We keep hearing the same request from builders of test stands and small assembly machines. They want a small six-axis collaborative arm, with a two-finger gripper, to bolt into their own machines next to an operator. Figure on 400 a year. They'll pay about €12,000, so parts and labour have to stay near €6,500.

It should carry 3 kg, gripper included, at 638 mm reach, with that load's centre up to 150 mm beyond the tool flange. Every joint does 180°/s. All but the elbow turn a full turn each way, and the elbow folds at least 135° from straight. Repeatability is ±0.5 mm. It runs two shifts in warm cells at up to 40 °C, on 48 V and 130 W in normal work, with the arm at IP54. One person has to lift it in, so stay under 13 kg. No cable may cross a joint on the outside. It must stop when it bumps someone, and hold both its pose and its part when power goes. The gripper takes parts up to 80 mm wide, presses with 30 N per finger and closes fully in 2 s. People should see and hear its state from across the room, and be able to teach it by hand at the tool.

The tool face is ISO 9409-1-50-4-M6, plus 24 V and data on a four-pin M8 connector for customers' own tools. Their tables have four M8 threads on a 118 mm circle, with two 5 mm dowels on the same circle, midway between threads. We have lathes, machining centres, a paint line and an assembly hall. Outside we can get castings of every sort, forgings, extrusions, sheet work, moulding, printing, rubber, gears, motors and loaded boards.

# The design

**What the shoulder has to hold**

The shoulder sets the scale. Reach is 280 mm of upper arm, 260 mm of forearm and 98.3 mm of wrist. The worst load is not at that point, because its centre may lie 150 mm past the flange. From the first wrist axis that is √(98.3² + 233.4²) = 253 mm, so 793 mm from the shoulder. The load gives 3 × 9.81 × 0.793 = 23 N m. I estimate the links beyond the shoulder at 6.8 kg, centred 0.41 m out: another 27 N m. The shoulder therefore holds about 50 N m all day. The elbow holds about 25 N m and the first wrist joint about 9 N m.

**Offset links, so that the arm can fold**

With both links in one plane, the forearm would strike the upper arm. An upper arm split into a fork lets the forearm through, but needs a second elbow bearing and wide castings. I set the links side by side instead: their tubes run 105.7 and 22.3 mm from the base axis, which leaves 37 mm between their faces. The elbow then folds 160°. With the upper arm upright the controller stops it at 150°, short of the lamp on the base.

**Two sizes of closed drive**

I could build gears and bearings straight into each casting. That saves a few rings, but every casting becomes a precision gearbox and a repair means stripping the arm. Each joint instead gets a closed drive that slides into a plain bore: 83 mm for the three large joints, 66 mm for the wrist. Radial M3 screws hold it, and a 3 mm pin clocks it. At the 82 N m peak, eight screws on a 41.5 mm radius see 82 / 0.0415 / 8 = 250 N each.

A planetary gear is cheaper. With 5 arcminutes of play, the base joint alone would let the load wander ±0.6 mm at 793 mm, against the ±0.5 mm asked. I use strain wave sets of 100:1, rated 52 and 10 N m. One crossed roller bearing per joint carries the link. Carrier, output ring and hub are turned from 7075, motor housings and flanges from 6061, and the hollow shafts from 42CrMo4.

**A longer motor for the shoulder only**

At 70% gear efficiency, 50 N m asks 50 / 70 = 0.71 N m of the motor. The 70 × 10 mm motor gives 0.75 N m with its housing at 25 °C. In a shut shell at 70 °C, with windings at 130 °C, that falls by √(60 / 105) to 0.57 N m: enough for the elbow's 0.36, too little here. The 70 × 18 gives 1.25 N m, or 0.94 warm. Its drive is 10 mm longer and shares gear, flanges, brake and board with the other two. The wrist motors give 0.25 N m, or 0.19 warm, against 0.13.

180°/s is 3000 rpm at the motor. The long motor is wound to order for 3500 rpm.

**Power through turning joints**

Leads twisted through a hollow shaft would take a full turn each way in about 80 mm, and would need slack and hard stops. I put a capsule slip ring on each output hub. 130 W at 48 V is 2.7 A, but peaks are higher, so the large rings have two 15 A ways, the wrist's two 10 A ways, and all have three of 2 A for the data bus and the safety supply. The leads run inside a stainless guard tube, 0.5 mm clear of the fast shaft. That tube turns with the output and brings its encoder ring back to the driver board, so one board reads motor and output.

A separate safe rail feeds the brake coils and gate drivers. Open it and torque goes and the brakes close, whatever the firmware does. Through the gear a large brake holds 1.2 × 100 = 120 N m, 2.4 times the shoulder's load.

**Shells: where a die pays and where it does not**

Shoulder housing and both elbow halves are one casting, the knuckle. At 1,200 a year it earns a gravity die. Foot, base, forearm end and wrist housings are sand cast, which keeps tooling low for the cost aim. All are A356, bored after casting and painted. The tool housing is turned from 6061.

The links are 6063 extrusion, 46 × 58 mm with a 3 mm wall. After the rebate for its band, the wall still leaves 0.6 mm under a sunk M3 head; a 2 mm wall would be cut through. Eight screws at each end bear the load, and epoxy fills the play.

Silicone bands hide the screws at the large joints, and push-in plugs at the wrist.

**Lamp, sound and teaching**

A polycarbonate ring round the top of the base is lit by LEDs. A sounder beneath it speaks through slots on both sides of the moulded collar. A push button on the tool housing starts hand guiding, and the M8 socket beside it gives 24 V, fused at 1 A, and RS-485.

**A gripper that stays shut**

A rack would need power or a brake to keep its grip. An M6 screw locks itself. A 0.25 N m gear motor pulls the brass nut with about 400 N. Each half works an outer link on an 11 mm arm, against 60 mm to the finger, which gives about 40 N at worst before pin friction; I rate it at 35 N. The forked tail sees 200 / cos 25.6° = 220 N, so the outer links are milled from 7075. Inner links, fingers and tips are sintered nylon, which needs no tool. A 6900 bearing takes the screw's pull, so the motor gives torque only. The full 10.5 mm stroke at 400 rpm takes 1.6 s.

**Assembly and service**

Each drive is built and zeroed on the bench, then screwed into its link. The arm goes together from the foot outward: hold the next link 65 mm off, plug in the leads, close, set the radial screws. The gripper is built aside and held on the flange's rim by four screws. To change a joint, peel the two bands at its seam or pull the plugs.

**Check against the brief**

- Reach: met, 638 mm. Payload: to be tested. On estimated masses it asks 50 N m of 52 at the shoulder and about 9 of 10 at the first wrist joint. The margins are thin, and 3 kg on top of the gripper would exceed the shoulder's rating. The links beyond the shoulder must be weighed, and lightened if they pass 7.1 kg.
- Speed: missed near people until measured contact forces allow more, as the cap given below leaves the shoulder 18°/s with the load far out. Away from people to be tested; the motor supplier must confirm the long winding.
- Travel: met at the drives, ±360°, but missed in place at the shoulder: on a flat table the 280 mm upper arm meets the table, as its axis is only 215.8 mm up. A taller base would only put the elbow into the base column, so I ask the buyer: will about 125° each way from upright do? A full turn of the first wrist joint also needs the tool to point away from the forearm. The elbow folds 150° with the upper arm upright, and less where the forearm would meet the foot or the lamp.
- Repeatability: to be tested.
- Warm cells, two shifts: missed as drawn, the rest to be tested. One transistor on the driver board is estimated to run far over its 150 °C limit and must be cured before release: it needs a type with lower losses, chosen by a heat sum with the shut shell at 70 °C. Such a shell burns a guiding hand, so the boards are to sense its heat and refuse hand guiding above 48 °C, the most that skin bears for ten minutes. They are also to rest the arm on its brakes before the shell passes 70 °C, which costs output: a heat run at 40 °C must show whether two shifts remain, or the shells need better cooling. The life of gears, slip rings and gripper nut is not shown and must be worked out. In a 40 °C cell the wait before teaching may be long, and is to be timed.
- 48 V: met, as power bus and joint motors are 48 V. 130 W: to be tested.
- IP54: to be tested. The lamp collar's lower edge is the likeliest way in for water. The gripper's linkage is open.
- Mass: budget 10 kg, my piece-by-piece estimate nearer 11.5 kg; under 13 kg either way, to be weighed.
- No cable across a joint outside: met. The gripper's short loop turns with the tool; it passes the wrist by only about 2 mm, so its lie is to be tested.
- Stopping on contact: to be tested. Force is read from motor current, and gear friction hides light touches. Near people the controller therefore holds every point of arm and load to 250 mm/s, and goes faster only as far as measured contact forces meet ISO/TS 15066. With the load 793 mm out, that cap leaves the shoulder 0.25 / 0.793 = 0.32 rad/s, or 18°/s. If the forces are too high even then, the joints need torque sensors, at a price.
- Holding pose: met by calculation, 120 N m against 50 at the shoulder and 25 against 9 at the first wrist joint. The wrist brakes slip at 25 N m, under their gears' 28 N m peak.
- Holding the part: to be tested. The screw locks by friction, which vibration may weaken. At a coefficient of 0.5, two pads at the 30 N asked hold 30 N, so a 2.5 kg part has a factor of only 1.2. Above 30 / (2 × 9.81) = 1.53 kg the manual asks for fingertips shaped to carry the part, not friction alone; lighter parts are to be tested in a brake stop at full speed.
- Gripper: opening met, 90 mm; closing met on calculation, 1.6 s; the 35 N depends on the screw's friction and is to be tested.
- State seen and heard, teaching by hand: provided; visibility and loudness to be tested.
- Flange, M8 connector and table pattern: met in layout, with four M6 on 50 mm, four pins, and four 9 mm holes on 118 mm. The dowel holes in flange and foot carry only the general ±0.1 mm, so pins may jam or rattle; they need H7 and a position tolerance. The gripper uses both flange and connector, so they are free for a customer's tool only with the gripper off.
- Cost: not costed; quotes and hours must be summed against the €6,500 before release. Two drive sizes, one knuckle for three places, sand castings and the absence of torque sensors serve it.

One more weak spot is the first wrist joint's output bearing. I estimate a static safety of about 2 in hard work, but only 1.1 under a 280 N knock at the fingertips. Bearing makers ask for about 2 under shock, so this joint needs a bearing with a higher static rating.

The model that follows does not have the cooler transistor, the heat sensing, the stronger bearing or the dowel holes' fits yet. Its release waits for these and for the buyer's answer on the shoulder's turn.

design.py (build123d, millimetres) builds the pieces and their assembly, and ends with product, the parts list, where each made piece names the folder of its shop programs. Its other words: bodies: what moves as one, the first standing still; joins: how the copies of a body hold; joints: a tree, each at 0 in the pose drawn; loops: pins that close a linkage; couples: gears, screws, belts and cables; cables: drawn only; order: each copy with the way it comes from, and how far; show: about six seconds of the product at work; stands: false if it is held, hung or bolted down; mounted: what a wall, door or bench holds; yearly: how many are made in a year; spec: the ratings, loads, sizes and flows of such a product; drives: what moves each axis; tools: tool points with their payload; unit: two parts of one bought reducer or screw; tolerances: datums, sizes and fits that matter, by piece. Part 1 of 4:

FILE: design.py
"""Six-axis collaborative arm, 3 kg at 638 mm, with a two-finger gripper."""

import functools
import math
from dataclasses import dataclass, replace

from build123d import *


SHOULDER_HEIGHT, UPPER_ARM, FOREARM = 215.8, 280, 260
WRIST_OFFSET, WRIST_LENGTH, FLANGE_LENGTH = 120.6, 98.3, 83.4
LEAN, ELBOW_BEND, TOOL_TURN, FOOT_TURN = -3, 102.4, -160, 116

# ---- Shells. A mouth takes a drive: its z runs inward from the seam
BIG_R, WRIST_R = 45.5, 37
SEAM = 0.25  # half the gap between two shells
COLLAR, COLLAR_Z, MOUTH_LEAD = 1, 1.5, 0.5  # the collar on which a drive stops in a mouth
SCREW_Z = 6.3  # radial screws, from the seam
BAND_W, BAND_T, BAND_GRIP = 12.5, 1, 0.65  # bands are drawn as moulded; stretched on, they stand out by BAND_GRIP more
PLUG_D, PLUG_DEPTH, PLUG_CROWN = 7, 1.5, 0.4
CAST_STOCK, BLEND = 1.5, 4  # on machined faces; where two barrels meet
FIT, CLOSE_FIT, PRESS = 0.03, 0.01, 0.02  # off the diameter of a pilot or a drive's seat, of a pilot that centres the gear's cam, of a pressed pin's hole
KEY_D, KEY_Z, KEY_IN, KEY_PLAY, KEY_WAY_D = 3, 9, 2.1, 0.02, 6  # the pin that clocks a drive in each mouth, and the groove that lets it pass
LEAD = 0.3  # lead-in chamfers

FOOT_H, FOOT_R = 114, 70.5
FOOT_BELL = [(FOOT_R, 0), (69.4, 12), (65.6, 29), (58.8, 44), (50.8, 59), (47, 70), (46, 82)]
BOLT_R, BOLT_HOLE, RECESS_D, RECESS_Z, SCALLOP_D, SCALLOP_Z = 59, 9, 14, 12, 17, 25  # four M8 table bolts
FOOT_PIN_D, FOOT_PIN_DEPTH = 5, 4.5  # two holes for the table's dowels
FLOOR_R, FLOOR_T, FLOOR_SCREW_R, SOLE_R = 52.5, 2, 47, 43.5  # plate that shuts the foot
FLOOR_SEAT, FLOOR_RING, FLOOR_CORD, FLOOR_GLAND = FLOOR_T + 0.5, 100, 1.5, (2, 1.15)  # its O-ring; width and depth of the groove
INLET_R, INLET_Z, INLET_SPOT, INLET_THREAD, INLET_L = 63, 22, 22, 16, 10  # supply socket
INLET_CONTACTS = [(8.5, 4, 1.5), (4, 5, 0.8)]  # circle, count and diameter of its power and its signal contacts

BRANCH_X = 64  # seams of J2 and J3, from the plane of J1
BRANCH_Z = SHOULDER_HEIGHT - FOOT_H
WAVE_LOW, WAVE_HIGH, WAVE_FROM, WAVE_TO = 140.3, 154.8, 14, 43  # the lamp collar's edge rises over the branch
WAVE_GAP, COLLAR_SCREW_Z = 0.5, 143.8
DECK_Z, RIM_R, RIM_ROUND, RIM_TOP, LAMP_TOP, DISC_R, LENS_R = 169, 46, 3.5, 177.5, 183, 31, 42
GRILLES, SLOTS, SLOT_PITCH, SLOT_W, SLOT_Z, SLOT_H = (90, 270), 10, 3.4, 1.5, 154.4, 11.4
POST_R, LAMP_BOARD_R, DECK_T, DECK_BORE, COLLAR_BORE, MESH_T = 22, 39, 2.5, 36, 86.4, 0.2
LIP_R, LIP_PAD, SOUND_D, GASKET_T, GASKET_SQUEEZE = 42.6, 0.7, 7, 2, 0.6  # the neck under the collar
LIP_TOP = DECK_Z - DECK_T - GASKET_T + GASKET_SQUEEZE

KNUCKLE_H, NECK_X = 66, 48
TUBE_Z = BRANCH_X - (WRIST_OFFSET - WRIST_LENGTH)  # a tube's middle, from the seam
TUBE_T, TUBE_W, TUBE_CROWN, TUBE_CORNER, TUBE_WALL = 46, 58, 100, 7, 3
SPIGOT_L, SPIGOT_PLAY, SPIGOT_WALL = 18, 0.15, 5
STRAP_W, REBATE = 13, 0.6  # narrow bands
CAP_H, CAP_TAPER, RELIEF_R, RELIEF_DEPTH, MITRE_X, MITRE_SLOPE = 56.5, 0.033, 38.6, 45, 12.5, 0.85
FORE_SEAM_X, FORE_NECK_X = 50, 86
UPPER_TUBE, FORE_TUBE = UPPER_ARM - 2 * NECK_X, FOREARM - NECK_X - FORE_NECK_X
CAP_SCREWS = (90, 150, 210, 270)
OUTPUT_DEPTH, LARGE_DEPTH, SMALL_DEPTH = 29, 44.5, 51  # bored depth of the mouths
RIB_SPOT, RIB_DEPTH = 62, 56.5  # a wrist housing's rib is milled back, clear of the plugs on its drive

TOOL_L, TOOL_R, TOOL_FLOOR, TOOL_ROOM_R = 76, 34.3, 71, 31
FLANGE_D, FLANGE_PCD, FLANGE_RECESS, FLANGE_PIN, FLANGE_DEPTH = 63, 50, 31.5, 6, 6  # ISO 9409-1-50-4-M6
SOCKET_Z, BUTTON_Z, SPOT_R, SOCKET_SPOT, BUTTON_SPOT = 59, 58, 34.2, 13, 14.5
FLANGE_THREAD, CASE_THREAD, POST_THREAD, CHEEK_THREAD = 8, 9, 3.8, 7  # tapped depths
TOOL_POST_R, TOOL_BOARD_R, SOCKET_L = 22.5, 26, 6

# ---- Gripper, in the tool's frame: z from the seam of J6 toward the fingertips
CASE_R, CASE_END, CASE_FLOOR, CASE_TURN = 34, 124, 4, 9
CASE_SCREW_Z, CASE_SOCKET_Z, CASE_SPOT_R = 80, 95.5, 33.3
PIN_TURN = CASE_TURN + 22.5
OUTER_PIVOT, INNER_PIVOT, LINK, OPEN, SHUT = (19, 161), (7, 181.5), 60, 54, 2.8  # the pads meet at 3.3
KNEE = (INNER_PIVOT[0] - OUTER_PIVOT[0], INNER_PIVOT[1] - OUTER_PIVOT[1])
PIVOT_D, PIN_D, RUN = 4, 3, 0.03  # the links' holes are reamed
HUB_R, HUB_W, EYE_W, FINGER_W, FORK_W, TAIL_W = 6.5, 19.4, 8.4, 18, 27.4, 7.6
FINGER_FACE, TIP_T, PAD_T, TIP_FROM, TIP_TO, TIP_W, TIP_SCREWS = -18, 3, 1.5, 21, 55, 16, (28, 44)
FINGER_BEVEL = 1
PAD_TOE = 0.35  # a pad is thinner at its heel, so that the tips meet first
CHEEK_Y, CHEEK_T, CHEEK_SCREW_X, SHELL_SCREWS = 10, 5, 17, [(-9, 158), (9, 158), (0, 177)]
NUT_PIN_X, NUT_L, NUT_H, NUT_TOP, NUT_WEB = 8, 22, 16, 4, 8.4
TONGUE_W, TONGUE_H, GUIDE_W, OVERRUN = 5.92, 4, 6, 0.25  # the nut's guides, their slots, and its way from open to the stop
SPINDLE_D, SPINDLE_NECK, SPINDLE_THREAD, SPINDLE_END, SPINDLE_COLLAR, SPINDLE_SET_Z = 6, 140.5, 142.5, 172, 13, 135
THRUST_D, THRUST_OD, THRUST_W, THRUST_Z, THRUST_LIP, THRUST_BOSS, THRUST_TOP = 10, 22, 6, 125.5, 18.5, 27, 133  # bearing 6900
CIRCLIP_T, CIRCLIP_SLOT, BORE_GROOVE, SHAFT_GROOVE = 1, 1.1, 23, 9.6  # DIN 472 and DIN 471
MOTOR_D, MOTOR_L, MOTOR_PILOT_H, MOTOR_PCD, MOTOR_SHAFT_D, MOTOR_SHAFT_L, MOTOR_FLAT = 42, 28, 2, 36, 5, 16.5, 2
GRIP_POST_R, GRIP_BOARD_R, GRIP_BOARD_FLAT, LONG_STANDOFF = 25, 29.5, 25, 30
SHELL_R, SHELL_Y, SHELL_EDGE, SHELL_WALL, SHELL_SEAM, DRAFT = 32.7, 19.5, 6, 2, 0.1, 1.5
WAIST_X, WAIST_Z, COVER_SINK, COVER_T = 26.8, 144, 1, 1.5
SWING = (OPEN - SHUT) / 2
NUT_STROKE = 2 * (OUTER_PIVOT[0] - NUT_PIN_X) * math.tan(math.radians(SWING))

# ---- Drives. z = 0 is the seam; the output lies above it, the motor below
RATIO = 100
FACE_Z, SPLINE_Z, SEAL_W, LAND_Z = 0.5, -3.5, 3, 7
ROLLER_Z, SPIGOT_H, NUT_PITCH = 10, 2, 0.75
LID_T, LID_RIM, LID_BOSS, NIP = 3, 5, 3, 0.2  # the hub's rim stands NIP clear of the output ring, so that its screws clamp the bearing
SHAFT_D, SHAFT_BORE, SHAFT_FLATS, SHAFT_TAIL, TAIL_PITCH = 17, 14, 16, 8.2, 0.5
GUARD_D, GUARD_BORE, GUARD_FLANGE, GUARD_FLANGE_T, GUARD_PCD, GUARD_THREAD, TUBE_SEAL_OD = 13, 11, 27, 2, 21, 5, 19
WELL_D, WELL_DEPTH, CUP_PILOT = 31, 3.5, 1.8  # the hub's well takes the guard tube's flange and the slip ring's pilot; depth of the cup's seat
BALL_OD, BALL_W, BALL_GRIP, BALL_PLAY, LIP_D, BOSS_D = 26, 5, 0.01, 0.1, 23, 32  # bearings 6803
CORD, GLAND_Z, GLAND_W, GLAND_DEPTH = 1, 2.4, 1.4, 0.78  # O-rings between drive and shell, and round the guard tube
FLANGE_T, PILOT, WASHER_T, HUB_THREAD = 3, 1.5, 1.5, 8
# Behind the motor, z runs from the rear flange toward the board
BRAKE_TOP, BRAKE_SEAT, BRAKE_SPIGOT, BRAKE_HUB_TOP, BRAKE_HUB_D, BRAKE_HUB_FLATS = 8, 4, 1, 4.5, 22, 20
# The output's nonius ring has 32 and 31 pole pairs; the motor's ring has the motor's 10, and lies outside a steel wall.
# At the output's chip it adds under 0.5 mT to 30; at its own chip it gives 65 mT, and the nonius ring 0.03
NONIUS_BORE, NONIUS_R, NONIUS_Z, NONIUS_T, NONIUS_CHIP_R = 16, 15, 10.2, 1.5, 11.24
NONIUS_HUB_D, NONIUS_HUB_BORE, NONIUS_LIP, GUARD_TAIL = 19, GUARD_D - FIT / 2 - PRESS, 0.8, 11.4  # the hub's lip stops on the guard tube's tail
POLE_BORE, POLE_OD, POLE_Z, POLE_T, POLE_CHIP_R, SPANNER_PCD = 34, 39, 9.4, 2, 20, 27.5
BOARD_R, BOARD_T, BOARD_FLATS, STANDOFF_R, STANDOFF_H, SHORT_STANDOFF = 31.5, 1.6, (30.3, 27.5), 28, 13, 5
SLIP_D, SLIP_ROTOR_D, SLIP_FLANGE, SLIP_FLANGE_T, SLIP_PILOT, SLIP_PCD = 22, 12, 44, 2.5, 1.3, 38
STEM_D, STEM_BORE, STEM_GRIP, STEM_GAP = 10, 8, 8, 0.5  # the tube from the slip ring's rotor to the board; end play at capsule and socket
STEM_SOCKET_H, STEM_PLUG_H, STEM_NOSE_D, STEM_NOSE_L = 10, 6, 8.4, 6
LINK_SIZE, LINK_Y, LINK_Z, LINK_FOOT = (21, 8, 16), 17, 9.5, 1.5  # the link socket with its plug; its axis, on the slip ring's flange
BUS_SOCKET, MOTOR_SOCKET, AUX_SOCKET = (-19, -2), (0, 23.5), (-16.5, -17.5)
BUS_SIZE, MOTOR_SIZE, AUX_SIZE, LEAD_SIZE, BUTTON_SIZE = (11, 17, 4.5), (15, 5, 4), (10.5, 4, 4), (5.5, 4, 4), (3, 4, 4)
BUS_PINS = [(-3, 6, 2.3), (-3, 1.2, 2.3), (-3, -2.6, 0.8), (-3, -4.8, 0.8), (-3, -7, 0.8)]  # x, y, hole; their tails lie outside both rings
SLIP_PINS = [(-2.4, 1.2, 2.2), (2.4, 1.2, 2.2), (-2.2, -2.6, 0.8), (0, -3.4, 0.8), (2.2, -2.6, 0.8)]
MOTOR_PINS = [(-5.6, 0, 1.5), (-2.2, 0, 1.5), (1.2, 0, 1.5), (4.2, 0, 0.8), (6.2, 0, 0.8)]
PITCH = {2: 0.4, 2.5: 0.45, 3: 0.5, 5: 0.8, 6: 1, 10: 0.75, 12: 0.75, 16: 1.5}
SUNK = 2.24  # head of an ISO 10642 screw, in diameters


@dataclass(frozen=True)
class Drive:
    """One size of joint drive."""

    name: str
    seat_d: float  # bore of the shells
    cored_r: float  # its radius as cast
    radial_n: int
    size: int  # strain wave gear
    spline_d: float
    spline_w: float
    spline_pcd: float
    spline_n: int
    cup_l: float
    cup_boss: float
    cup_bore: float
    cup_boss_t: float
    cup_pcd: float
    cup_screw: float
    roller_d: float  # crossed roller bearing
    roller_od: float
    roller_w: float
    nut_w: float
    hub_n: int
    hub_screw: float
    stator_d: float
    stack: float
    winding: float  # height of an end winding
    gap_d: float
    rotor_bore: float
    lead_r: float  # where the motor's three leads leave the windings
    lead_hole_r: float
    brake_d: float
    brake_sink: float  # into the rear flange
    slip_l: float  # slip ring capsule
    slip_amps: int
    end_gap: float = 1  # between an end winding and the flange beside it
    overhang: float = 0.5  # of the magnets, at each end of the stack

    pitch_d = property(lambda s: s.size * 2.54)
    land_d = property(lambda s: s.spline_pcd + 5)
    seal_od = property(lambda s: s.land_d + 6)
    roller_top = property(lambda s: ROLLER_Z + s.roller_w)
    shoulder = property(lambda s: 0.4 * s.roller_w)
    ring_top = property(lambda s: s.roller_top + SPIGOT_H)
    nose_z = property(lambda s: s.roller_top + s.nut_w)
    lid_z = property(lambda s: s.nose_z + 0.5)
    lid_pcd = property(lambda s: (s.seat_d + s.roller_od) / 2)
    flange_d = property(lambda s: s.spline_pcd + 8)
    tie_pcd = property(lambda s: s.flange_d + 6)
    case_d = property(lambda s: s.flange_d + 12)
    cup_z = property(lambda s: SPLINE_Z + s.cup_l)
    lid_top = property(lambda s: s.lid_z + LID_T + LID_BOSS)
    well_z = property(lambda s: s.lid_top - WELL_DEPTH)
    front_z = property(lambda s: SPLINE_Z - s.spline_w)
    joint_z = property(lambda s: s.front_z - PILOT)
    stack_z = property(lambda s: s.front_z - FLANGE_T - s.end_gap - s.winding)
    stack_end = property(lambda s: s.stack_z - s.stack)
    back_z = property(lambda s: s.stack_end - s.winding - s.end_gap - PILOT - FLANGE_T)
    front_ball = property(lambda s: s.front_z - 1 - BALL_W)
    rear_ball = property(lambda s: s.back_z + s.brake_sink + BRAKE_SPIGOT + BALL_PLAY)
    stem_z = property(lambda s: s.back_z - STANDOFF_H + STEM_SOCKET_H + STEM_GAP + STEM_PLUG_H)
    stem_l = property(lambda s: s.lid_top - SLIP_PILOT - STEM_GAP - s.stem_z)
    brake_pcd = property(lambda s: s.brake_d - 5)
    gland_d = property(lambda s: s.seat_d - 2 * GLAND_DEPTH)
    angles = property(lambda s: [(k + 0.5) * 360 / s.radial_n for k in range(s.radial_n)])
    output_angles = property(lambda s: CAP_SCREWS if s is SMALL else s.angles)


LARGE = Drive("Large", seat_d=83, cored_r=39.5, radial_n=8, size=20, spline_d=70, spline_w=7.5, spline_pcd=62, spline_n=12,
              cup_l=21.3, cup_boss=32, cup_bore=16, cup_boss_t=5, cup_pcd=24, cup_screw=5, roller_d=55, roller_od=71, roller_w=8, nut_w=5, hub_n=12, hub_screw=3,
              stator_d=70, stack=10, winding=5, gap_d=51, rotor_bore=40, lead_r=30, lead_hole_r=30, brake_d=48, brake_sink=3, slip_l=31, slip_amps=15)
SMALL = Drive("Small", seat_d=66, cored_r=31.5, radial_n=6, size=14, spline_d=50, spline_w=6, spline_pcd=44, spline_n=6,
              cup_l=18.5, cup_boss=26, cup_bore=14, cup_boss_t=3, cup_pcd=20, cup_screw=3, roller_d=40, roller_od=56, roller_w=8, nut_w=3.5, hub_n=12, hub_screw=2.5,
              stator_d=50, stack=8, winding=4, gap_d=35, rotor_bore=26, lead_r=22.9, lead_hole_r=24, brake_d=42, brake_sink=0, slip_l=24, slip_amps=10)
# The shoulder holds arm and load all day: its drive is a large one round a longer motor, and only these pieces are its own
LONG = replace(LARGE, name="Long", stack=18, end_gap=2, overhang=2)
LONG_PIECES = ("motor stator", "motor windings", "motor rotor", "motor housing", "rotor shaft", "guard tube", "stem", "tie screw")
LONGER = LARGE.back_z - LONG.back_z
LONG_DEPTH = LARGE_DEPTH + LONGER

UP = (Align.CENTER, Align.CENTER, Align.MIN)
DOWN = (Align.CENTER, Align.CENTER, Align.MAX)
FLIP = Rot(180, 0, 0)
X, Y, Z = Vector(1, 0, 0), Vector(0, 1, 0), Vector(0, 0, 1)


# ---- Sketches, cutters and places that many pieces share
def frame(origin, x, z):
    return Plane(origin, x, z).location


def radial(r, z, angles):
    """Places round the axis, with their z pointing outward."""
    return [Rot(0, 0, a) * Pos(r, 0, z) * Rot(0, 90, 0) for a in angles]


def ring_of(pcd, n, z=0, start=0):
    return [Rot(0, 0, start + k * 360 / n) * Pos(pcd / 2, 0, z) for k in range(n)]


def under(places):
    return [p * FLIP for p in places]


def chamfered(profile):
    """The corners (r, z) of a profile whose points may carry a chamfer as a third number."""
    points = []
    for before, (r, z, *size), after in zip(profile[-1:] + profile[:-1], profile, profile[1:] + profile[:1]):
        for other in (before, after) if size else ():
            share = size[0] / math.dist((r, z), other[:2])
            points.append((r + (other[0] - r) * share, z + (other[1] - z) * share))
        if not size and (r, z) not in points:
            points.append((r, z))
    return points


def half_section(profile):
    with BuildSketch(Plane.XZ) as sketch:
        with BuildLine():
            Polyline(*chamfered(profile), close=True)
        make_face()
    return sketch.sketch


def ring_profile(bore, outside, z0, z1):
    return [(bore / 2, z0), (outside / 2, z0), (outside / 2, z1), (bore / 2, z1)]


def turned(profile):
    with BuildPart() as part:
        revolve(half_section(profile), Axis.Z)
    return part.part


def blind_thread(d, depth):
    core, end = (d - PITCH[d]) / 2, -depth - 2 * PITCH[d]
    return turned([(0, 0), (d / 2, 0), (d / 2, -depth), (core, -depth), (core, end), (0, end)])


def countersunk(d, depth, mouth=0):
    """Clearance hole for a countersunk screw whose head's top lies on z = 0."""
    head, hole = SUNK * d / 2, d / 2 + 0.2
    rim = mouth / 2 or head + 1
    return turned([(0, 2), (rim, 2), (rim, rim - head), (hole, hole - head), (hole, -depth), (0, -depth)])


def box_section(thick, wide, corner, crown=TUBE_CROWN):
    """Two flat and two crowned sides, with round corners."""
    with BuildSketch() as sketch:
        Rectangle(2 * thick, wide)
        for side in (1, -1):
            with Locations(Pos(side * (thick / 2 - crown), 0) * Rot(0, 0, 90)):
                Circle(crown, mode=Mode.INTERSECT)
        fillet(sketch.vertices(), corner)
    return sketch.sketch


def tube_section(inset=0):
    return box_section(TUBE_T - 2 * inset, TUBE_W - 2 * inset, max(TUBE_CORNER - inset, 3), TUBE_CROWN - inset)


def tube_screws(z=STRAP_W / 2):
    """Two screws in each side of a tube, under its band."""
    sink = REBATE + 0.1
    flat = [Pos(x, TUBE_W / 2 - sink, z) * Rot(-90, 0, 0) for x in (-8, 8)]
    crowned = [Pos(TUBE_T / 2 - TUBE_CROWN, 0, 0) * p for p in radial(TUBE_CROWN - sink, z, (-8, 8))]
    return [Rot(0, 0, a) * p for a in (0, 180) for p in flat + crowned]


def mouth_profile(s, depth):
    r, wide = s.seat_d / 2, s.seat_d / 2 + COLLAR + 0.2
    return [(0, 0), (r + COLLAR_Z + MOUTH_LEAD, 0), (wide, r + COLLAR_Z + MOUTH_LEAD - wide), (wide, COLLAR_Z), (r, COLLAR_Z, MOUTH_LEAD), (r, depth), (0, depth)]


def band_groove():
    return turned(ring_profile(2 * (BIG_R - BAND_T), 2 * BIG_R + 4, 0, BAND_W))


def mouth_screws(s, angles=None):
    return radial(WRIST_R - PLUG_DEPTH if s is SMALL else BIG_R - BAND_T - 0.2, SCREW_Z, angles or s.angles)


def key_pin_length(s):
    return 6 if s is SMALL else 5


def key_pin(s):
    """The outer end of the pin in a mouth's wall: under the band, or flush and painted over"""
    return radial(s.seat_d / 2 - KEY_IN + key_pin_length(s), KEY_Z, [0])[0]


def key_pin_hole(s):
    return key_pin(s) * turned(ring_profile(0, KEY_D - PRESS, -key_pin_length(s), 3))


def dome_section(side, rim, top, corner):
    """A drum's side (r, z), which runs through a round corner at rim into a crowned end."""
    with BuildSketch(Plane.XZ) as sketch:
        with BuildLine():
            Polyline((0, top), (0, side[0][1]), *side, rim)
            TangentArc((0, top), rim, tangent=(1, 0))
        make_face()
        fillet(sketch.vertices().sort_by_distance((*rim, 0))[0], corner)
    return sketch.sketch


FOOT_MOUTH = Pos(0, 0, FOOT_H) * FLIP
BRANCH_MOUTH = frame((BRANCH_X, 0, BRANCH_Z), -Z, -X)
WRIST_MOUTH = frame((WRIST_LENGTH, 0, 0), Z, -X)
KNUCKLE_SPIGOT = frame((NECK_X, 0, TUBE_Z), Z, X)
FORE_SPIGOT = frame((FORE_NECK_X, 0, 0), Z, X)
INLET = radial(INLET_R, INLET_Z, [0])[0]
TABLE_BOLTS = ring_of(2 * BOLT_R, 4, RECESS_Z, 45)
FOOT_PINS = under(ring_of(2 * BOLT_R, 2, 0, 90))
FLOOR_SCREWS = under(ring_of(2 * FLOOR_SCREW_R, 4, 0.5, 22.5))
COLLAR_SCREWS = radial(BIG_R - 0.1, COLLAR_SCREW_Z, GRILLES)
SOUND_HOLES = radial(LIP_R, SLOT_Z, [side + turn for side in GRILLES for turn in (-14, 0, 14)])
LAMP_POSTS = ring_of(2 * POST_R, 3)
TOOL_SOCKET, BUTTON = radial(SPOT_R, SOCKET_Z, [0])[0], radial(SPOT_R, BUTTON_Z, [-90])[0]
TOOL_MOUTH = Rot(0, 0, 150)
TOOL_POSTS = under(ring_of(2 * TOOL_POST_R, 2, TOOL_FLOOR, 45))
CASE_SCREWS = radial(CASE_R - 0.2, CASE_SCREW_Z, [CASE_TURN + 90 * k for k in range(4)])
CASE_SOCKET = radial(CASE_SPOT_R, CASE_SOCKET_Z, [CASE_TURN])[0]
CHEEK_SCREWS = under([Pos(i * CHEEK_SCREW_X, j * (CHEEK_Y + CHEEK_T / 2), CASE_END - CASE_FLOOR) for i in (1, -1) for j in (1, -1)])
MOTOR_SCREWS = ring_of(MOTOR_PCD, 2, CASE_END)
GRIP_POSTS = under(ring_of(2 * GRIP_POST_R, 2, CASE_END - CASE_FLOOR, 90))


# ---- Cast shells: each is its skin less its room, then the machined seats
@functools.cache
def foot_skin():
    with BuildPart() as skin:
        with BuildSketch(Plane.XZ):
            with BuildLine():
                Spline(*FOOT_BELL, tangents=((-0.05, 1), (-0.025, 1)))
                Polyline(FOOT_BELL[-1], (BIG_R - 0.3, FOOT_H - SEAM), (0, FOOT_H - SEAM), (0, 0), FOOT_BELL[0])
            make_face()
        revolve(axis=Axis.Z)
    return skin.part


@functools.cache
def foot_room():
    """The hollow, with a sole ring and bosses for the bolts and the socket"""
    boss = RECESS_D / 2 + 3.5
    with BuildPart() as room:
        revolve(half_section([(0, 0), (SOLE_R, 0), (SOLE_R, 7), (65.5, 7, 2), (61.5, 28), (55, 42), (46.5, 58), (42.5, 70),
                              (42, 94), (LARGE.cored_r, 99), (LARGE.cored_r, FOOT_H), (0, FOOT_H)]), Axis.Z)
        with Locations(*ring_of(2 * BOLT_R, 4, 0, 45)):
            add(turned([(0, 0), (boss, 0), (boss, 6.5), (boss + 2.5, 6.5), (boss, 9), (boss, 66), (0, 66)]), mode=Mode.SUBTRACT)
        with Locations(INLET):
            Cylinder(INLET_SPOT / 2 + 2, 14, mode=Mode.SUBTRACT)
    return room.part


def make_foot():
    with BuildPart() as foot:
        add(foot_skin())
        add(foot_room(), mode=Mode.SUBTRACT)
        with Locations(FOOT_MOUTH):
            add([turned(mouth_profile(LARGE, LARGE_DEPTH)), band_groove(), key_pin_hole(LARGE)], mode=Mode.SUBTRACT)
            with Locations(*mouth_screws(LARGE)):
                add(countersunk(3, 5), mode=Mode.SUBTRACT)
        with Locations(*TABLE_BOLTS):
            Cylinder(RECESS_D / 2, 60, align=UP, mode=Mode.SUBTRACT)
            with Locations((0, 0, SCALLOP_Z - RECESS_Z)):
                Cylinder(SCALLOP_D / 2, 50, align=UP, mode=Mode.SUBTRACT)
            Hole(BOLT_HOLE / 2, RECESS_Z)
        Cylinder(FLOOR_R + 0.3, FLOOR_SEAT, align=UP, mode=Mode.SUBTRACT)
        middle, (wide, deep) = FLOOR_RING + FLOOR_CORD, FLOOR_GLAND
        add(turned(ring_profile(middle - wide, middle + wide, FLOOR_SEAT, FLOOR_SEAT + deep)), mode=Mode.SUBTRACT)
        with Locations(*FLOOR_SCREWS):
            Hole(1.5, 8)
        with Locations(*FOOT_PINS):
            Hole(FOOT_PIN_D / 2, FOOT_PIN_DEPTH)
        with Locations(INLET):
            Cylinder(INLET_SPOT / 2, 10, align=UP, mode=Mode.SUBTRACT)
            Hole(INLET_THREAD / 2, 10)
    return foot.part


def make_floor_plate():
    with BuildPart() as plate:
        Cylinder(FLOOR_R, FLOOR_T, align=DOWN)
        with Locations(*ring_of(2 * FLOOR_SCREW_R, 4)):
            add(countersunk(3, 3), mode=Mode.SUBTRACT)
    return plate.part


def above_wave(lift=0):
    """All that lies above the line on which lamp collar and base housing meet."""
    low, high = WAVE_LOW + lift, WAVE_HIGH + lift
    with BuildPart() as block:
        with BuildSketch(Plane.XZ) as line:
            with BuildLine():
                Bezier((WAVE_FROM, low), (WAVE_FROM + 17, low), (WAVE_TO - 12, high), (WAVE_TO, high))
                Polyline((WAVE_TO, high), (70, high), (70, 200), (-70, 200), (-70, low), (WAVE_FROM, low))
            make_face()
        for side in (1, -1):
            extrude(line.sketch, 60, dir=(0, side, -0.02))
    return block.part


@functools.cache
def base_skin():
    with BuildPart() as skin:
        revolve(half_section(ring_profile(0, 2 * BIG_R, SEAM, WAVE_HIGH + 1)), Axis.Z)
        add(BRANCH_MOUTH * turned([(0, SEAM), (BIG_R, SEAM), (BIG_R, BAND_W), (BIG_R - 0.6, BRANCH_X), (0, BRANCH_X)]))
        fillet(skin.edges(Select.NEW), BLEND)
        add(above_wave(), mode=Mode.SUBTRACT)
        revolve(half_section(ring_profile(0, 2 * LIP_R, BRANCH_Z, LIP_TOP)), Axis.Z)
        with Locations(*radial(LIP_R + LIP_PAD, COLLAR_SCREW_Z, GRILLES)):
            Cone(3.2, 2.5, 1.4, align=DOWN)  # pads for the collar's screws
    return skin.part


@functools.cache
def base_room():
    seat = LARGE.cored_r
    with BuildPart() as room:
        revolve(half_section([(0, 0), (seat, 0), (seat, 15), (42, 20), (42, WAVE_LOW - 12), (seat, WAVE_LOW - 4),
                              (seat, LIP_TOP), (0, LIP_TOP)]), Axis.Z)
        with Locations(BRANCH_MOUTH):
            add(turned([(0, 0), (seat, 0), (seat, BRANCH_X), (0, BRANCH_X)]))
    return room.part


def make_base_housing():
    with BuildPart() as housing:
        add(base_skin())
        add(base_room(), mode=Mode.SUBTRACT)
        for mouth, depth in ((Location(), OUTPUT_DEPTH), (BRANCH_MOUTH, LONG_DEPTH)):
            with Locations(mouth):
                add([turned(mouth_profile(LARGE, depth)), band_groove(), key_pin_hole(LARGE)], mode=Mode.SUBTRACT)
                with Locations(*mouth_screws(LARGE)):
                    add(countersunk(3, 5), mode=Mode.SUBTRACT)
        with Locations(*COLLAR_SCREWS):
            Hole(1, 8)
        with Locations(*SOUND_HOLES):
            Hole(SOUND_D / 2, 5)
    return housing.part


@functools.cache
def knuckle_skin():
    neck = Plane(KNUCKLE_SPIGOT)
    with BuildPart() as skin:
        revolve(dome_section([(BIG_R, SEAM), (BIG_R, BAND_W)], (44, KNUCKLE_H - 4), KNUCKLE_H, 9), Axis.Z)
        loft([neck.offset(-back) * Pos(-drop, 0) * box_section(TUBE_T + drop, wide, corner) for back, wide, drop, corner in
              ((26, 75, 2.5, 10), (17, 65, 1.2, 9), (8, 59.5, 0.3, 7.5), (0, TUBE_W, 0, TUBE_CORNER))])
        fillet(skin.edges(Select.NEW), BLEND / 2)
    return skin.part


@functools.cache
def knuckle_room():
    neck, seat, inset = Plane(KNUCKLE_SPIGOT), LARGE.cored_r, TUBE_WALL + SPIGOT_WALL
    with BuildPart() as room:
        revolve(dome_section([(seat, 0)], (40.5, KNUCKLE_H - 7), KNUCKLE_H - 3.5, 6), Axis.Z)
        loft([neck.offset(-30) * tube_section(4.5), neck.offset(-9) * tube_section(4), neck.offset(-2) * tube_section(inset),
              neck.offset(SPIGOT_L + 1) * tube_section(inset)], ruled=True)
    return room.part


def spigot():
    with BuildPart() as plug:
        extrude(tube_section(TUBE_WALL + SPIGOT_PLAY), SPIGOT_L)
        chamfer(plug.edges().group_by(Axis.Z)[-1], 0.5)
    return plug.part


def make_knuckle():
    """Shoulder housing, and both halves of the elbow."""
    with BuildPart() as knuckle:
        add(knuckle_skin())
        add(KNUCKLE_SPIGOT * spigot())
        add(knuckle_room(), mode=Mode.SUBTRACT)
        add([turned(mouth_profile(LARGE, LARGE_DEPTH)), band_groove(), key_pin_hole(LARGE)], mode=Mode.SUBTRACT)
        with Locations(*mouth_screws(LARGE)):
            add(countersunk(3, 5), mode=Mode.SUBTRACT)
        with Locations(*[KNUCKLE_SPIGOT * p for p in tube_screws()]):
            Cylinder(1.5, 10, align=DOWN, mode=Mode.SUBTRACT)
    return knuckle.part


def mitre():
    """It blunts the barrel's edge round the relief, with draft to both sides."""
    with BuildPart() as wedge:
        for y, x in ((-RELIEF_DEPTH, MITRE_X), (0, MITRE_X - 1.5), (RELIEF_DEPTH, MITRE_X)):
            with BuildSketch(Plane.XZ.offset(y)):
                Polygon((-RELIEF_DEPTH, SEAM), (-RELIEF_DEPTH, -RELIEF_DEPTH), (x + MITRE_SLOPE * RELIEF_DEPTH, -RELIEF_DEPTH), (x, SEAM), align=None)
        loft(ruled=True)
    return wedge.part


def relief_rib():
    """The wall round the relief, which completes the cap's seat; it stands square where the key pin's hole is drilled"""
    return turned([(0, -RELIEF_DEPTH), (RELIEF_R + 6.5, -RELIEF_DEPTH), (RELIEF_R + 3, 2), (RELIEF_R, KEY_Z - 2.5), (RELIEF_R, 12), (0, 12)])


def capped(barrel):
    """A barrel blended into the cap that stands across its end, and relieved where the next housing turns."""
    with BuildPart() as shell:
        revolve(dome_section([(WRIST_R + CAP_TAPER * RELIEF_DEPTH, SEAM - RELIEF_DEPTH)], (WRIST_R - CAP_TAPER * CAP_H, CAP_H - 2.6), CAP_H, 6), Axis.Z)
        add(barrel)
        fillet(shell.edges(Select.NEW), BLEND)
        add([turned(ring_profile(0, 2 * RELIEF_R, -RELIEF_DEPTH, SEAM)), mitre()], mode=Mode.SUBTRACT)
    return shell.part


def cap_room_section():
    return dome_section([(SMALL.cored_r, 0)], (31.7, CAP_H - 5.6), CAP_H - 3.5, 4)


@functools.cache
def wrist_skin():
    return capped(WRIST_MOUTH * turned([(0, SEAM), (WRIST_R, SEAM), (WRIST_R - 0.8, WRIST_LENGTH), (0, WRIST_LENGTH)]))


@functools.cache
def wrist_room():
    seat = SMALL.cored_r
    with BuildPart() as room:
        add(WRIST_MOUTH * turned([(0, 0), (seat, 0), (seat, SMALL_DEPTH - 5), (32.6, SMALL_DEPTH - 1), (32.6, 75), (30, WRIST_LENGTH), (0, WRIST_LENGTH)]))
        add(relief_rib(), mode=Mode.SUBTRACT)
        revolve(cap_room_section(), Axis.Z)
    return room.part


def make_wrist_housing():
    """A barrel that holds one drive, and a cap that sits on the output of the next."""
    with BuildPart() as housing:
        add(wrist_skin())
        add(wrist_room(), mode=Mode.SUBTRACT)
        for mouth, depth, angles in ((Location(), OUTPUT_DEPTH, CAP_SCREWS), (WRIST_MOUTH, SMALL_DEPTH, None)):
            with Locations(mouth):
                add([turned(mouth_profile(SMALL, depth)), key_pin_hole(SMALL)], mode=Mode.SUBTRACT)
                with Locations(*mouth_screws(SMALL, angles)):
                    add(countersunk(3, 4, PLUG_D), mode=Mode.SUBTRACT)
        with Locations(WRIST_MOUTH):
            Cylinder(RIB_SPOT / 2, RIB_DEPTH, align=UP, mode=Mode.SUBTRACT)
    return housing.part


def fore_taper(inset, rows):
    """Sections from the round barrel (share 0) to the tube (share 1)."""
    sizes = [(x, [a + (b - a) * share for a, b in zip((73.6, 73.6, 36), (TUBE_T, TUBE_W, TUBE_CORNER))]) for x, share in rows]
    return [Plane((x, 0, 0), Z, X) * box_section(t - 2 * inset, w - 2 * inset, max(c - inset, 3)) for x, (t, w, c) in sizes]


@functools.cache
def fore_skin():
    along = frame((0, 0, 0), Z, X)
    with BuildPart() as skin:
        # The seam between barrel and taper is a groove in one casting
        add(capped(along * turned([(0, 0), (WRIST_R - 0.8, 0), (WRIST_R, FORE_SEAM_X - 0.8), (WRIST_R - 2, FORE_SEAM_X + 1), (0, FORE_SEAM_X + 1)])))
        loft(fore_taper(0, [(FORE_SEAM_X, 0), (59, 0.17), (68, 0.52), (77, 0.87), (FORE_NECK_X, 1)]))
    return skin.part


@functools.cache
def fore_room():
    along, neck, inset = frame((0, 0, 0), Z, X), Plane(FORE_SPIGOT), TUBE_WALL + SPIGOT_WALL
    with BuildPart() as room:
        add(along * turned([(0, 0), (30, 0), (32.8, 23), (33.1, FORE_SEAM_X), (0, FORE_SEAM_X)]))
        add(relief_rib(), mode=Mode.SUBTRACT)
        revolve(cap_room_section(), Axis.Z)
        loft([*fore_taper(4.2, [(FORE_SEAM_X, 0), (59, 0.17), (77, 0.87)]),
              neck.offset(-2) * tube_section(inset), neck.offset(SPIGOT_L + 1) * tube_section(inset)], ruled=True)
    return room.part


def make_forearm_end():
    with BuildPart() as end:
        add(fore_skin())
        add(FORE_SPIGOT * spigot())
        add(fore_room(), mode=Mode.SUBTRACT)
        add([turned(mouth_profile(SMALL, OUTPUT_DEPTH)), key_pin_hole(SMALL)], mode=Mode.SUBTRACT)
        with Locations(*mouth_screws(SMALL, CAP_SCREWS)):
            add(countersunk(3, 4, PLUG_D), mode=Mode.SUBTRACT)
        with Locations(*[FORE_SPIGOT * p for p in tube_screws()]):
            Cylinder(1.5, 10, align=DOWN, mode=Mode.SUBTRACT)
    return end.part


# ---- Tubes, bands and the tool housing
def make_tube(length):
    with BuildPart() as tube:
        extrude(tube_section(REBATE), length)
        extrude(Pos(0, 0, STRAP_W) * tube_section(), length - 2 * STRAP_W)
        extrude(tube_section(TUBE_WALL), length, mode=Mode.SUBTRACT)
        with Locations(*tube_screws(), *tube_screws(length - STRAP_W / 2)):
            add(countersunk(3, 4), mode=Mode.SUBTRACT)
    return tube.part


def make_tube_band():
    with BuildPart() as band:
        extrude(tube_section(REBATE - BAND_T), STRAP_W)
        extrude(tube_section(REBATE + BAND_GRIP), STRAP_W, mode=Mode.SUBTRACT)
    return band.part


def make_joint_band():
    """One on each side of a large joint's seam, over the screws."""
    return turned(ring_profile(2 * (BIG_R - BAND_T - BAND_GRIP), 2 * BIG_R + 0.2, SEAM, BAND_W))


def tool_housing_profile():
    bore = mouth_profile(SMALL, SMALL_DEPTH)
    boss, recess = (FLANGE_D - FIT) / 2, FLANGE_RECESS / 2
    return [(bore[2][0], SEAM, LEAD), (WRIST_R, SEAM, LEAD), (36.4, 25), (35.4, 52), (TOOL_R, TOOL_L, LEAD), (boss, TOOL_L), (boss, FLANGE_LENGTH, 0.5),
            (recess, FLANGE_LENGTH, 0.5), (recess, FLANGE_LENGTH - FLANGE_DEPTH), (0, FLANGE_LENGTH - FLANGE_DEPTH),
            (0, TOOL_FLOOR), (TOOL_ROOM_R, TOOL_FLOOR), (TOOL_ROOM_R, SMALL_DEPTH), *bore[5:2:-1]]


def make_tool_housing():
    with BuildPart() as housing:
        revolve(half_section(tool_housing_profile()), Axis.Z)
        add(TOOL_MOUTH * key_pin_hole(SMALL), mode=Mode.SUBTRACT)
        with Locations(*[TOOL_MOUTH * p for p in mouth_screws(SMALL)]):
            add(countersunk(3, 4, PLUG_D), mode=Mode.SUBTRACT)
        with Locations(*ring_of(FLANGE_PCD, 4, FLANGE_LENGTH, PIN_TURN + 45)):
            add(blind_thread(6, FLANGE_THREAD), mode=Mode.SUBTRACT)
        with Locations(*ring_of(FLANGE_PCD, 1, FLANGE_LENGTH, PIN_TURN)):
            Hole(FLANGE_PIN / 2, FLANGE_DEPTH)
        with Locations(*CASE_SCREWS):
            add(blind_thread(3, CASE_THREAD), mode=Mode.SUBTRACT)
        with Locations(*TOOL_POSTS):
            add(blind_thread(2.5, POST_THREAD), mode=Mode.SUBTRACT)
        for place, spot, thread in ((TOOL_SOCKET, SOCKET_SPOT, 10), (BUTTON, BUTTON_SPOT, 12)):
            with Locations(place):
                Cylinder(spot / 2, 3, align=UP, mode=Mode.SUBTRACT)
                Hole(thread / 2, 6)
    return housing.part


# ---- Lamp
def collar_insides():
    """The drafted hollows under and over the deck, from the outer end to the deck's hole."""
    below, above = COLLAR_BORE / 2, LENS_R - 0.5
    return ([(below + 0.27, WAVE_LOW - 1), (below, DECK_Z - DECK_T, 0.6), (DECK_BORE / 2, DECK_Z - DECK_T)],
            [(LENS_R + 0.2, RIM_TOP), (LENS_R + 0.2, RIM_TOP - 2), (above + 0.1, RIM_TOP - 2), (above, DECK_Z, 0.6), (DECK_BORE / 2, DECK_Z)])


def make_lamp_collar():
    (below, above), neck = collar_insides(), 43.7
    with BuildPart() as collar:
        with BuildSketch(Plane.XZ) as section:
            with BuildLine():
                Polyline(*chamfered([*below[::-1], (BIG_R, WAVE_LOW - 1), (BIG_R, DECK_Z), (neck, DECK_Z), (neck, DECK_Z + 1.5),
                                     (RIM_R, DECK_Z + 1.5), (RIM_R, RIM_TOP), *above]), close=True)
            make_face()
            for corner, radius in (((RIM_R, RIM_TOP), RIM_ROUND), ((RIM_R, DECK_Z + 1.5), 1.5), ((BIG_R, DECK_Z), 1.5)):
                fillet(section.vertices().sort_by_distance((*corner, 0))[0], radius)
        revolve(axis=Axis.Z)
        add(above_wave(WAVE_GAP), mode=Mode.INTERSECT)
        with BuildSketch(*[Plane(p) for p in radial(RIM_R, SLOT_Z, GRILLES)]), GridLocations(0, SLOT_PITCH, 1, SLOTS):
            Rectangle(SLOT_H, SLOT_W)
        extrude(amount=-6, taper=1, mode=Mode.SUBTRACT)
        turns = [math.degrees(math.asin((k - (SLOTS - 1) / 2) * SLOT_PITCH / BIG_R)) for k in range(SLOTS)]
        with BuildSketch(Plane.XY.offset(SLOT_Z)), Locations(*[Rot(0, 0, side + turn) * Pos(BIG_R, 0) for side in GRILLES for turn in turns]):
            RegularPolygon(SLOT_W / 2 + 0.3, 4)  # chamfers the slots' mouths
        extrude(amount=SLOT_H / 2, both=True, mode=Mode.SUBTRACT)
        with Locations(*COLLAR_SCREWS):
            add(countersunk(2, 4), mode=Mode.SUBTRACT)
        with Locations(*[Pos(0, 0, DECK_Z) * p for p in LAMP_POSTS]):
            Hole(1.7, 4)
    return collar.part


def make_vent_mesh():
    """On the neck behind the slots: it lets the sound out and keeps spray from coming in."""
    span, high = 50, 14
    with BuildPart() as mesh:
        revolve(Rot(0, 0, -span / 2) * half_section(ring_profile(2 * LIP_R, 2 * (LIP_R + MESH_T), SLOT_Z - high / 2, SLOT_Z + high / 2)), Axis.Z, span)
    return mesh.part


def make_lamp_gasket():
    """Closed-cell foam between the neck and the collar's deck"""
    return turned(ring_profile(2 * LARGE.cored_r, 2 * LIP_R, 0, GASKET_T))


def light_ring_profile():
    ledge = LAMP_TOP - 2
    return [(LENS_R, RIM_TOP - 2), (LENS_R, RIM_TOP), (DISC_R + 0.2, LAMP_TOP - 0.3), (DISC_R + 0.2, ledge), (DISC_R - 2, ledge),
            (DISC_R - 2, ledge - 1.5), (DISC_R + 1, ledge - 1.5), (LENS_R - 2.5, RIM_TOP - 2)]


def make_light_ring():
    with BuildPart() as ring:
        revolve(half_section(light_ring_profile()), Axis.Z)
        split(bisect_by=Plane.YZ.offset(LENS_R - 0.4), keep=Keep.BOTTOM)  # a flat for the gate
    return ring.part


def make_top_disc():
    with BuildPart() as disc:
        revolve(half_section([(0, LAMP_TOP - 2), (DISC_R, LAMP_TOP - 2), (DISC_R, LAMP_TOP, LEAD), (0, LAMP_TOP)]), Axis.Z)
        with Locations(*[Pos(0, 0, DECK_Z + BOARD_T) * p for p in LAMP_POSTS]):
            Cylinder(3.3, LAMP_TOP - DECK_Z - BOARD_T - 1, align=UP)
            Cylinder(1.15, 10, align=UP, mode=Mode.SUBTRACT)
    return disc.part


# ---- Boards
def round_board(radius, holes, hole_d=2.7, flats=()):
    """flats: (angle, distance from the middle)."""
    with BuildPart() as board:
        Cylinder(radius, BOARD_T, align=UP)
        for angle, distance in flats:
            split(bisect_by=Plane(radial(distance, 0, [angle])[0]), keep=Keep.BOTTOM)
        with Locations(*holes):
            Hole(hole_d / 2)
    return board.part


BOARD_POSTS = ring_of(2 * STANDOFF_R, 3, 0, 60)
TOOL_BOARD_AT = Pos(0, 0, TOOL_FLOOR - SHORT_STANDOFF) * FLIP
TOOL_IN, TOOL_OUT, TOOL_KEY, GRIP_IN, GRIP_OUT = (-15, 2, 0), (14, -7, 0), (11, 12, 90), (19.5, 9, 90), (-19, 0, 90)  # sockets: x, y, turn


def on_board(x, y, turn=0):
    return Pos(x, y, BOARD_T) * Rot(0, 0, turn)


def make_driver_board():
    """Its flats let the shell's pin and the motor's leads pass."""
    with BuildPart() as board:
        add(round_board(BOARD_R, BOARD_POSTS, flats=zip((0, 90), BOARD_FLATS)))
        for at, power_pins in ((BUS_SOCKET, BUS_PINS[:2]), ((0, 0), SLIP_PINS[:2]), (MOTOR_SOCKET, MOTOR_PINS[:3])):
            with Locations(*[Pos(*at) * Pos(x, y) for x, y, d in power_pins]):
                Hole(power_pins[0][2] / 2)
    return board.part


def make_lamp_board():
    return round_board(LAMP_BOARD_R, LAMP_POSTS, 3.2)


def make_gripper_board():
    return round_board(GRIP_BOARD_R, ring_of(2 * GRIP_POST_R, 2, 0, 90), flats=[(0, GRIP_BOARD_FLAT), (180, GRIP_BOARD_FLAT)])


def make_tool_board():
    return round_board(TOOL_BOARD_R, ring_of(2 * TOOL_POST_R, 2, 0, -45))


# ---- Made parts of a drive
def keyway_r(s):
    return s.seat_d / 2 - KEY_IN


def keyway(s):
    """The slot for the shell's pin, open toward +z."""
    with BuildPart() as slot:
        with BuildSketch(Plane.XY.offset(KEY_Z - KEY_D / 2 - 0.5)), Locations((keyway_r(s) + 2, 0)):
            SlotCenterToCenter(4, KEY_D + KEY_PLAY)
        extrude(amount=20)
    return slot.part


def pin_way(s):
    """The axis of the groove in the parts that go in ahead of the keyway."""
    return Pos(s.seat_d / 2, 0)


def carrier_profile(s):
    """Fixed flange: it holds the circular spline, and its nose carries the output bearing round the cup."""
    seat, collar, nose, bore = (s.seat_d - FIT) / 2, s.seat_d / 2 + COLLAR, s.roller_d / 2, round(s.pitch_d + 1, 1) / 2
    pocket = [(s.spline_d / 2, s.front_z, LEAD), (s.flange_d / 2, s.front_z)] if s.flange_d > s.spline_d else []
    return [(seat, s.joint_z, LEAD), (seat, -COLLAR_Z), (collar, -COLLAR_Z), (collar, -FACE_Z), (s.land_d / 2, -FACE_Z), (s.land_d / 2, LAND_Z, 0.5),
            (nose + s.shoulder, LAND_Z), (nose + s.shoulder, ROLLER_Z), (nose, ROLLER_Z), (nose, s.nose_z, 0.5), (bore, s.nose_z, LEAD), (bore, SPLINE_Z, LEAD),
            (s.spline_d / 2, SPLINE_Z), *pocket, (s.flange_d / 2, s.joint_z, LEAD)]


def spline_screws(s, z):
    return under(ring_of(s.spline_pcd, s.spline_n, z))


def tie_screws(s, z):
    return under(ring_of(s.tie_pcd, 4, z, 45))


def spline_thread(s):
    return 17 - FLANGE_T - s.spline_w


def tie_length(s):
    return 5 * math.ceil((s.joint_z - s.back_z + 5) / 5)

def tie_thread(s):
    return tie_length(s) - (s.joint_z - s.back_z) + 1


def gland(s):
    return turned(ring_profile(s.gland_d, s.seat_d + 1, GLAND_Z, GLAND_Z + GLAND_W))


def make_carrier(s):
    with BuildPart() as carrier:
        revolve(half_section(carrier_profile(s)), Axis.Z)
        add([FLIP * gland(s), FLIP * keyway(s)], mode=Mode.SUBTRACT)
        with Locations(*spline_screws(s, SPLINE_Z)):
            add(blind_thread(3, spline_thread(s)), mode=Mode.SUBTRACT)
        with Locations(*tie_screws(s, s.joint_z)):
            add(blind_thread(3, tie_thread(s)), mode=Mode.SUBTRACT)
        with Locations(*radial(s.seat_d / 2, -SCREW_Z, s.angles)):
            Hole(1.5, 10)
    return carrier.part


def output_ring_profile(s):
    seat, collar, free = (s.seat_d - FIT) / 2, s.seat_d / 2 + COLLAR, s.land_d / 2 + 0.5
    rib = min(s.roller_od / 2 - s.shoulder + 0.5, free)
    step = [(rib, LAND_Z + 0.5), (free, LAND_Z + 0.5)] if rib < free else []
    return [(collar, FACE_Z), (collar, COLLAR_Z), (seat, COLLAR_Z), (seat, s.ring_top, LEAD), (s.roller_od / 2, s.ring_top, LEAD), (s.roller_od / 2, ROLLER_Z),
            (rib, ROLLER_Z), *step, (free, FACE_Z + SEAL_W), (s.seal_od / 2, FACE_Z + SEAL_W), (s.seal_od / 2, FACE_Z, LEAD)]


def hub_screws(s, z):
    return ring_of(s.lid_pcd, s.hub_n, z, 15)


def make_output_ring(s):
    with BuildPart() as ring:
        revolve(half_section(output_ring_profile(s)), Axis.Z)
        add([gland(s), keyway(s)], mode=Mode.SUBTRACT)
        with Locations(*hub_screws(s, s.ring_top)):
            add(blind_thread(s.hub_screw, HUB_THREAD), mode=Mode.SUBTRACT)
        with Locations(*radial(s.seat_d / 2, SCREW_Z, s.output_angles)):
            Hole(1.5, 10)
    return ring.part


def ring_nut_profile(s):
    bore, rim = s.roller_d / 2, s.roller_d / 2 + s.shoulder + 1
    return [(bore, s.roller_top), (rim, s.roller_top, 0.8), (rim, s.nose_z, LEAD), (bore, s.nose_z)]


NUT_SLOT = (4, 1.2)


def make_ring_nut(s):
    with BuildPart() as nut:
        revolve(half_section(ring_nut_profile(s)), Axis.Z)
        with Locations(*ring_of(s.roller_d + 4, 4, s.nose_z)):
            Box(6, *NUT_SLOT, align=DOWN, mode=Mode.SUBTRACT)  # for the pin spanner
    return nut.part


def lid_hollow(s):
    """Inner and outer diameter of the groove that clears the nose and the ring nut."""
    return s.cup_boss + 3, s.roller_od - 2 * s.shoulder


def output_lid_profile(s):
    """It clamps the output bearing, takes the cup's torque, and carries guard tube and slip ring."""
    spigot_r, rim, hub, bore = (s.roller_od - FIT) / 2, s.seat_d / 2 - 0.1, s.cup_boss / 2, GUARD_D / 2
    boss_z, rim_z, top = s.cup_z - CUP_PILOT, s.ring_top + LID_RIM, s.lid_z + LID_T
    crown = [(spigot_r - 0.3, rim_z), (spigot_r - 0.3, top, 0.5)] if top > rim_z else []
    step = [(lid_hollow(s)[0] / 2, z) for z in (boss_z, s.roller_top)]
    return [(spigot_r, s.roller_top, LEAD), (spigot_r, s.ring_top + NIP), (rim, s.ring_top + NIP), (rim, rim_z, LEAD), *crown,
            (SLIP_FLANGE / 2, top), (SLIP_FLANGE / 2, s.lid_top, LEAD), (WELL_D / 2, s.lid_top, LEAD), (WELL_D / 2, s.well_z), (bore, s.well_z, 0.5),
            (bore, s.cup_z, LEAD), (hub, s.cup_z), (hub, boss_z, LEAD), *step]


def cup_screws(s, z=0):
    return ring_of(s.cup_pcd, 8, z, 22.5)


def cup_thread(s):
    return 6.5 if s is SMALL else s.well_z - s.cup_z + 1.5  # the large ones run through into the well


def tube_gland_z(s):
    return s.cup_z + 2


def guard_screws(z):
    return ring_of(GUARD_PCD, 4, z)


def slip_screws(z):
    return ring_of(SLIP_PCD, 4, z, 45)


def make_output_lid(s):
    with BuildPart() as lid:
        revolve(half_section(output_lid_profile(s)), Axis.Z)
        revolve(half_section(ring_profile(*lid_hollow(s), s.roller_top, s.lid_z)), Axis.Z, mode=Mode.SUBTRACT)
        revolve(half_section(ring_profile(0, GUARD_D + 2 * GLAND_DEPTH, tube_gland_z(s), tube_gland_z(s) + GLAND_W)), Axis.Z, mode=Mode.SUBTRACT)
        with Locations(*hub_screws(s, s.ring_top)):
            Hole(s.hub_screw / 2 + 0.1, LID_RIM)
        with Locations(pin_way(s)):
            Hole(KEY_WAY_D / 2, s.lid_top)
        with Locations(*under(cup_screws(s, s.cup_z))):
            add(blind_thread(s.cup_screw, cup_thread(s)), mode=Mode.SUBTRACT)
        with Locations(*guard_screws(s.well_z)):
            add(blind_thread(2, GUARD_THREAD), mode=Mode.SUBTRACT)
        with Locations(*slip_screws(s.lid_top)):
            Hole(1.25, LID_BOSS + LID_T)
    return lid.part


def make_cup_washer(s):
    with BuildPart() as washer:
        Cylinder(s.cup_boss / 2 + 0.5, WASHER_T, align=UP)
        Hole(SHAFT_BORE / 2)
        with Locations(*cup_screws(s)):
            Hole(s.cup_screw / 2 + 0.2)
    return washer.part


def front_flange_profile(s):
    """The front bearing floats in it."""
    rim, back = (s.flange_d - CLOSE_FIT) / 2, s.front_z - FLANGE_T
    return [(BOSS_D / 2, s.front_ball, LEAD), (BOSS_D / 2, back), (rim, back, LEAD), (rim, s.front_z, LEAD), (BALL_OD / 2, s.front_z, LEAD), (BALL_OD / 2, s.front_ball, LEAD)]


def make_front_flange(s):
    with BuildPart() as flange:
        revolve(half_section(front_flange_profile(s)), Axis.Z)
        with Locations(*spline_screws(s, s.front_z - FLANGE_T)):
            add(countersunk(3, 4), mode=Mode.SUBTRACT)
    return flange.part


STATOR_PLAY = 0.05  # for the adhesive


def motor_housing_profile(s):
    outside, seat, ledge, end = s.case_d / 2, (s.stator_d + STATOR_PLAY) / 2, s.stator_d / 2 - 1, s.back_z + FLANGE_T
    return [(outside, end, LEAD), (outside, s.joint_z, LEAD), (s.flange_d / 2, s.joint_z, LEAD), (s.flange_d / 2, s.joint_z - 2.5),
            (ledge, s.joint_z - 2.5), (ledge, s.stack_z), (seat, s.stack_z), (seat, end, LEAD)]


WAIST = (SMALL.stator_d + 4, SMALL.back_z + 2 * FLANGE_T, SMALL.joint_z - 4)  # diameter, from and to of the groove that lightens a wrist's motor housing


def make_motor_housing(s):
    with BuildPart() as housing:
        revolve(half_section(motor_housing_profile(s)), Axis.Z)
        if s is SMALL:
            revolve(half_section(ring_profile(WAIST[0], s.case_d, *WAIST[1:])), Axis.Z, mode=Mode.SUBTRACT)
        with Locations(*tie_screws(s, s.joint_z)):
            Hole(1.7, 40)
        with Locations(pin_way(s)):
            Hole(KEY_WAY_D / 2, -s.back_z)
    return housing.part


def rear_flange_profile(s):
    """z = 0 is the face that carries the board. The rear bearing lies between its lip and the brake's spigot, and takes the gear's thrust both ways."""
    rim, pilot, inside, lip = s.case_d / 2, (s.stator_d + STATOR_PLAY - FIT) / 2, -FLANGE_T - PILOT, s.back_z - s.rear_ball - BALL_W
    recess, floor = s.brake_d / 2 + 0.25, -s.brake_sink - BRAKE_SEAT
    dish = [(BOSS_D / 2, floor), (s.brake_d / 2 + 2, floor, LEAD), (s.brake_d / 2 + 2, inside)] if s.brake_sink else [(BOSS_D / 2, inside)]
    hollow = [(recess, 0, LEAD), (recess, -s.brake_sink)] if s.brake_sink else []
    return [(BOSS_D / 2, lip - 1, LEAD), *dish, (pilot, inside, LEAD), (pilot, -FLANGE_T), (rim, -FLANGE_T), (rim, 0, LEAD), *hollow,
            (BALL_OD / 2, -s.brake_sink, LEAD), (BALL_OD / 2, lip), (LIP_D / 2, lip), (LIP_D / 2, lip - 1)]


LEAD_HOLE = 6


def make_rear_flange(s):
    with BuildPart() as flange:
        revolve(half_section(rear_flange_profile(s)), Axis.Z)
        with Locations(*tie_screws(s, 0)):
            Hole(1.7, 6)
        with Locations(*BOARD_POSTS, *ring_of(s.brake_pcd, 3, -s.brake_sink)):
            Hole(1.25, 6)
        with Locations((0, s.lead_hole_r)):
            Hole(LEAD_HOLE / 2, 6)
        with Locations(pin_way(s)):
            Hole(KEY_WAY_D / 2, 6)
    return flange.part


def rotor_shaft_profile(s):
    """The front bearing is pressed on; the rear one slides on, and the encoder hub clamps it through the brake's hub."""
    journal, tail, drum, end = (SHAFT_D + BALL_GRIP) / 2, SHAFT_D / 2, (s.rotor_bore - FIT) / 2, s.back_z - SHAFT_TAIL
    shoulder = s.stack_z + s.overhang
    return [(tail, end, LEAD), (tail, s.rear_ball + BALL_W), (9.9, s.rear_ball + BALL_W), (9.9, s.stack_end + 0.5), (drum, s.stack_end + 0.5, LEAD),
            (drum, shoulder), (drum + 1, shoulder), (drum + 1, shoulder + 1), (9.9, shoulder + 1), (9.9, s.front_ball),
            (journal, s.front_ball), (journal, SPLINE_Z, LEAD), (SHAFT_BORE / 2, SPLINE_Z), (SHAFT_BORE / 2, end)]


def shaft_flats(s):
    """From and to of the flats that drive the wave generator and the brake's hub."""
    return (s.front_z, SPLINE_Z), (s.back_z - SHAFT_TAIL, s.rear_ball + 0.5)


def make_rotor_shaft(s):
    with BuildPart() as shaft:
        revolve(half_section(rotor_shaft_profile(s)), Axis.Z)
        for low, high in shaft_flats(s):
            with Locations(*ring_of(SHAFT_FLATS + 2, 2, low)):
                Box(2, 10, high - low, align=UP, mode=Mode.SUBTRACT)
    return shaft.part


def encoder_hub_profile():
    """A nut on the shaft's tail. Its disc carries the motor's ring, and screens both rings from the brake's coil."""
    bore, wall, back, clear = SHAFT_D / 2, (POLE_BORE - 0.05) / 2, POLE_Z - 1, NONIUS_HUB_D / 2 + 0.5
    return [(bore, BRAKE_HUB_TOP), (11.5, BRAKE_HUB_TOP, LEAD), (11.5, back), (POLE_OD / 2, back), (POLE_OD / 2, POLE_Z), (wall, POLE_Z),
            (wall, POLE_Z + POLE_T, LEAD), (NONIUS_R + 1, POLE_Z + POLE_T), (NONIUS_R + 1, POLE_Z), (clear, POLE_Z), (clear, BRAKE_TOP), (bore, BRAKE_TOP)]


def make_encoder_hub():
    with BuildPart() as hub:
        revolve(half_section(encoder_hub_profile()), Axis.Z)
        with Locations(*ring_of(SPANNER_PCD, 2, POLE_Z)):
            Hole(1.25, 2)  # for the pin spanner
    return hub.part


def guard_tube_profile(s):
    """The output hub centres it, and its flange sets it square and to depth. It runs clear of the rotor shaft all the way."""
    r, bore, rim, tail, top = (GUARD_D - FIT / 2) / 2, GUARD_BORE / 2, GUARD_FLANGE / 2, s.back_z - GUARD_TAIL, s.well_z + GUARD_FLANGE_T
    return [(r, tail, LEAD), (r, s.well_z), (rim, s.well_z, LEAD), (rim, top, LEAD), (bore, top, 0.5), (bore, tail)]
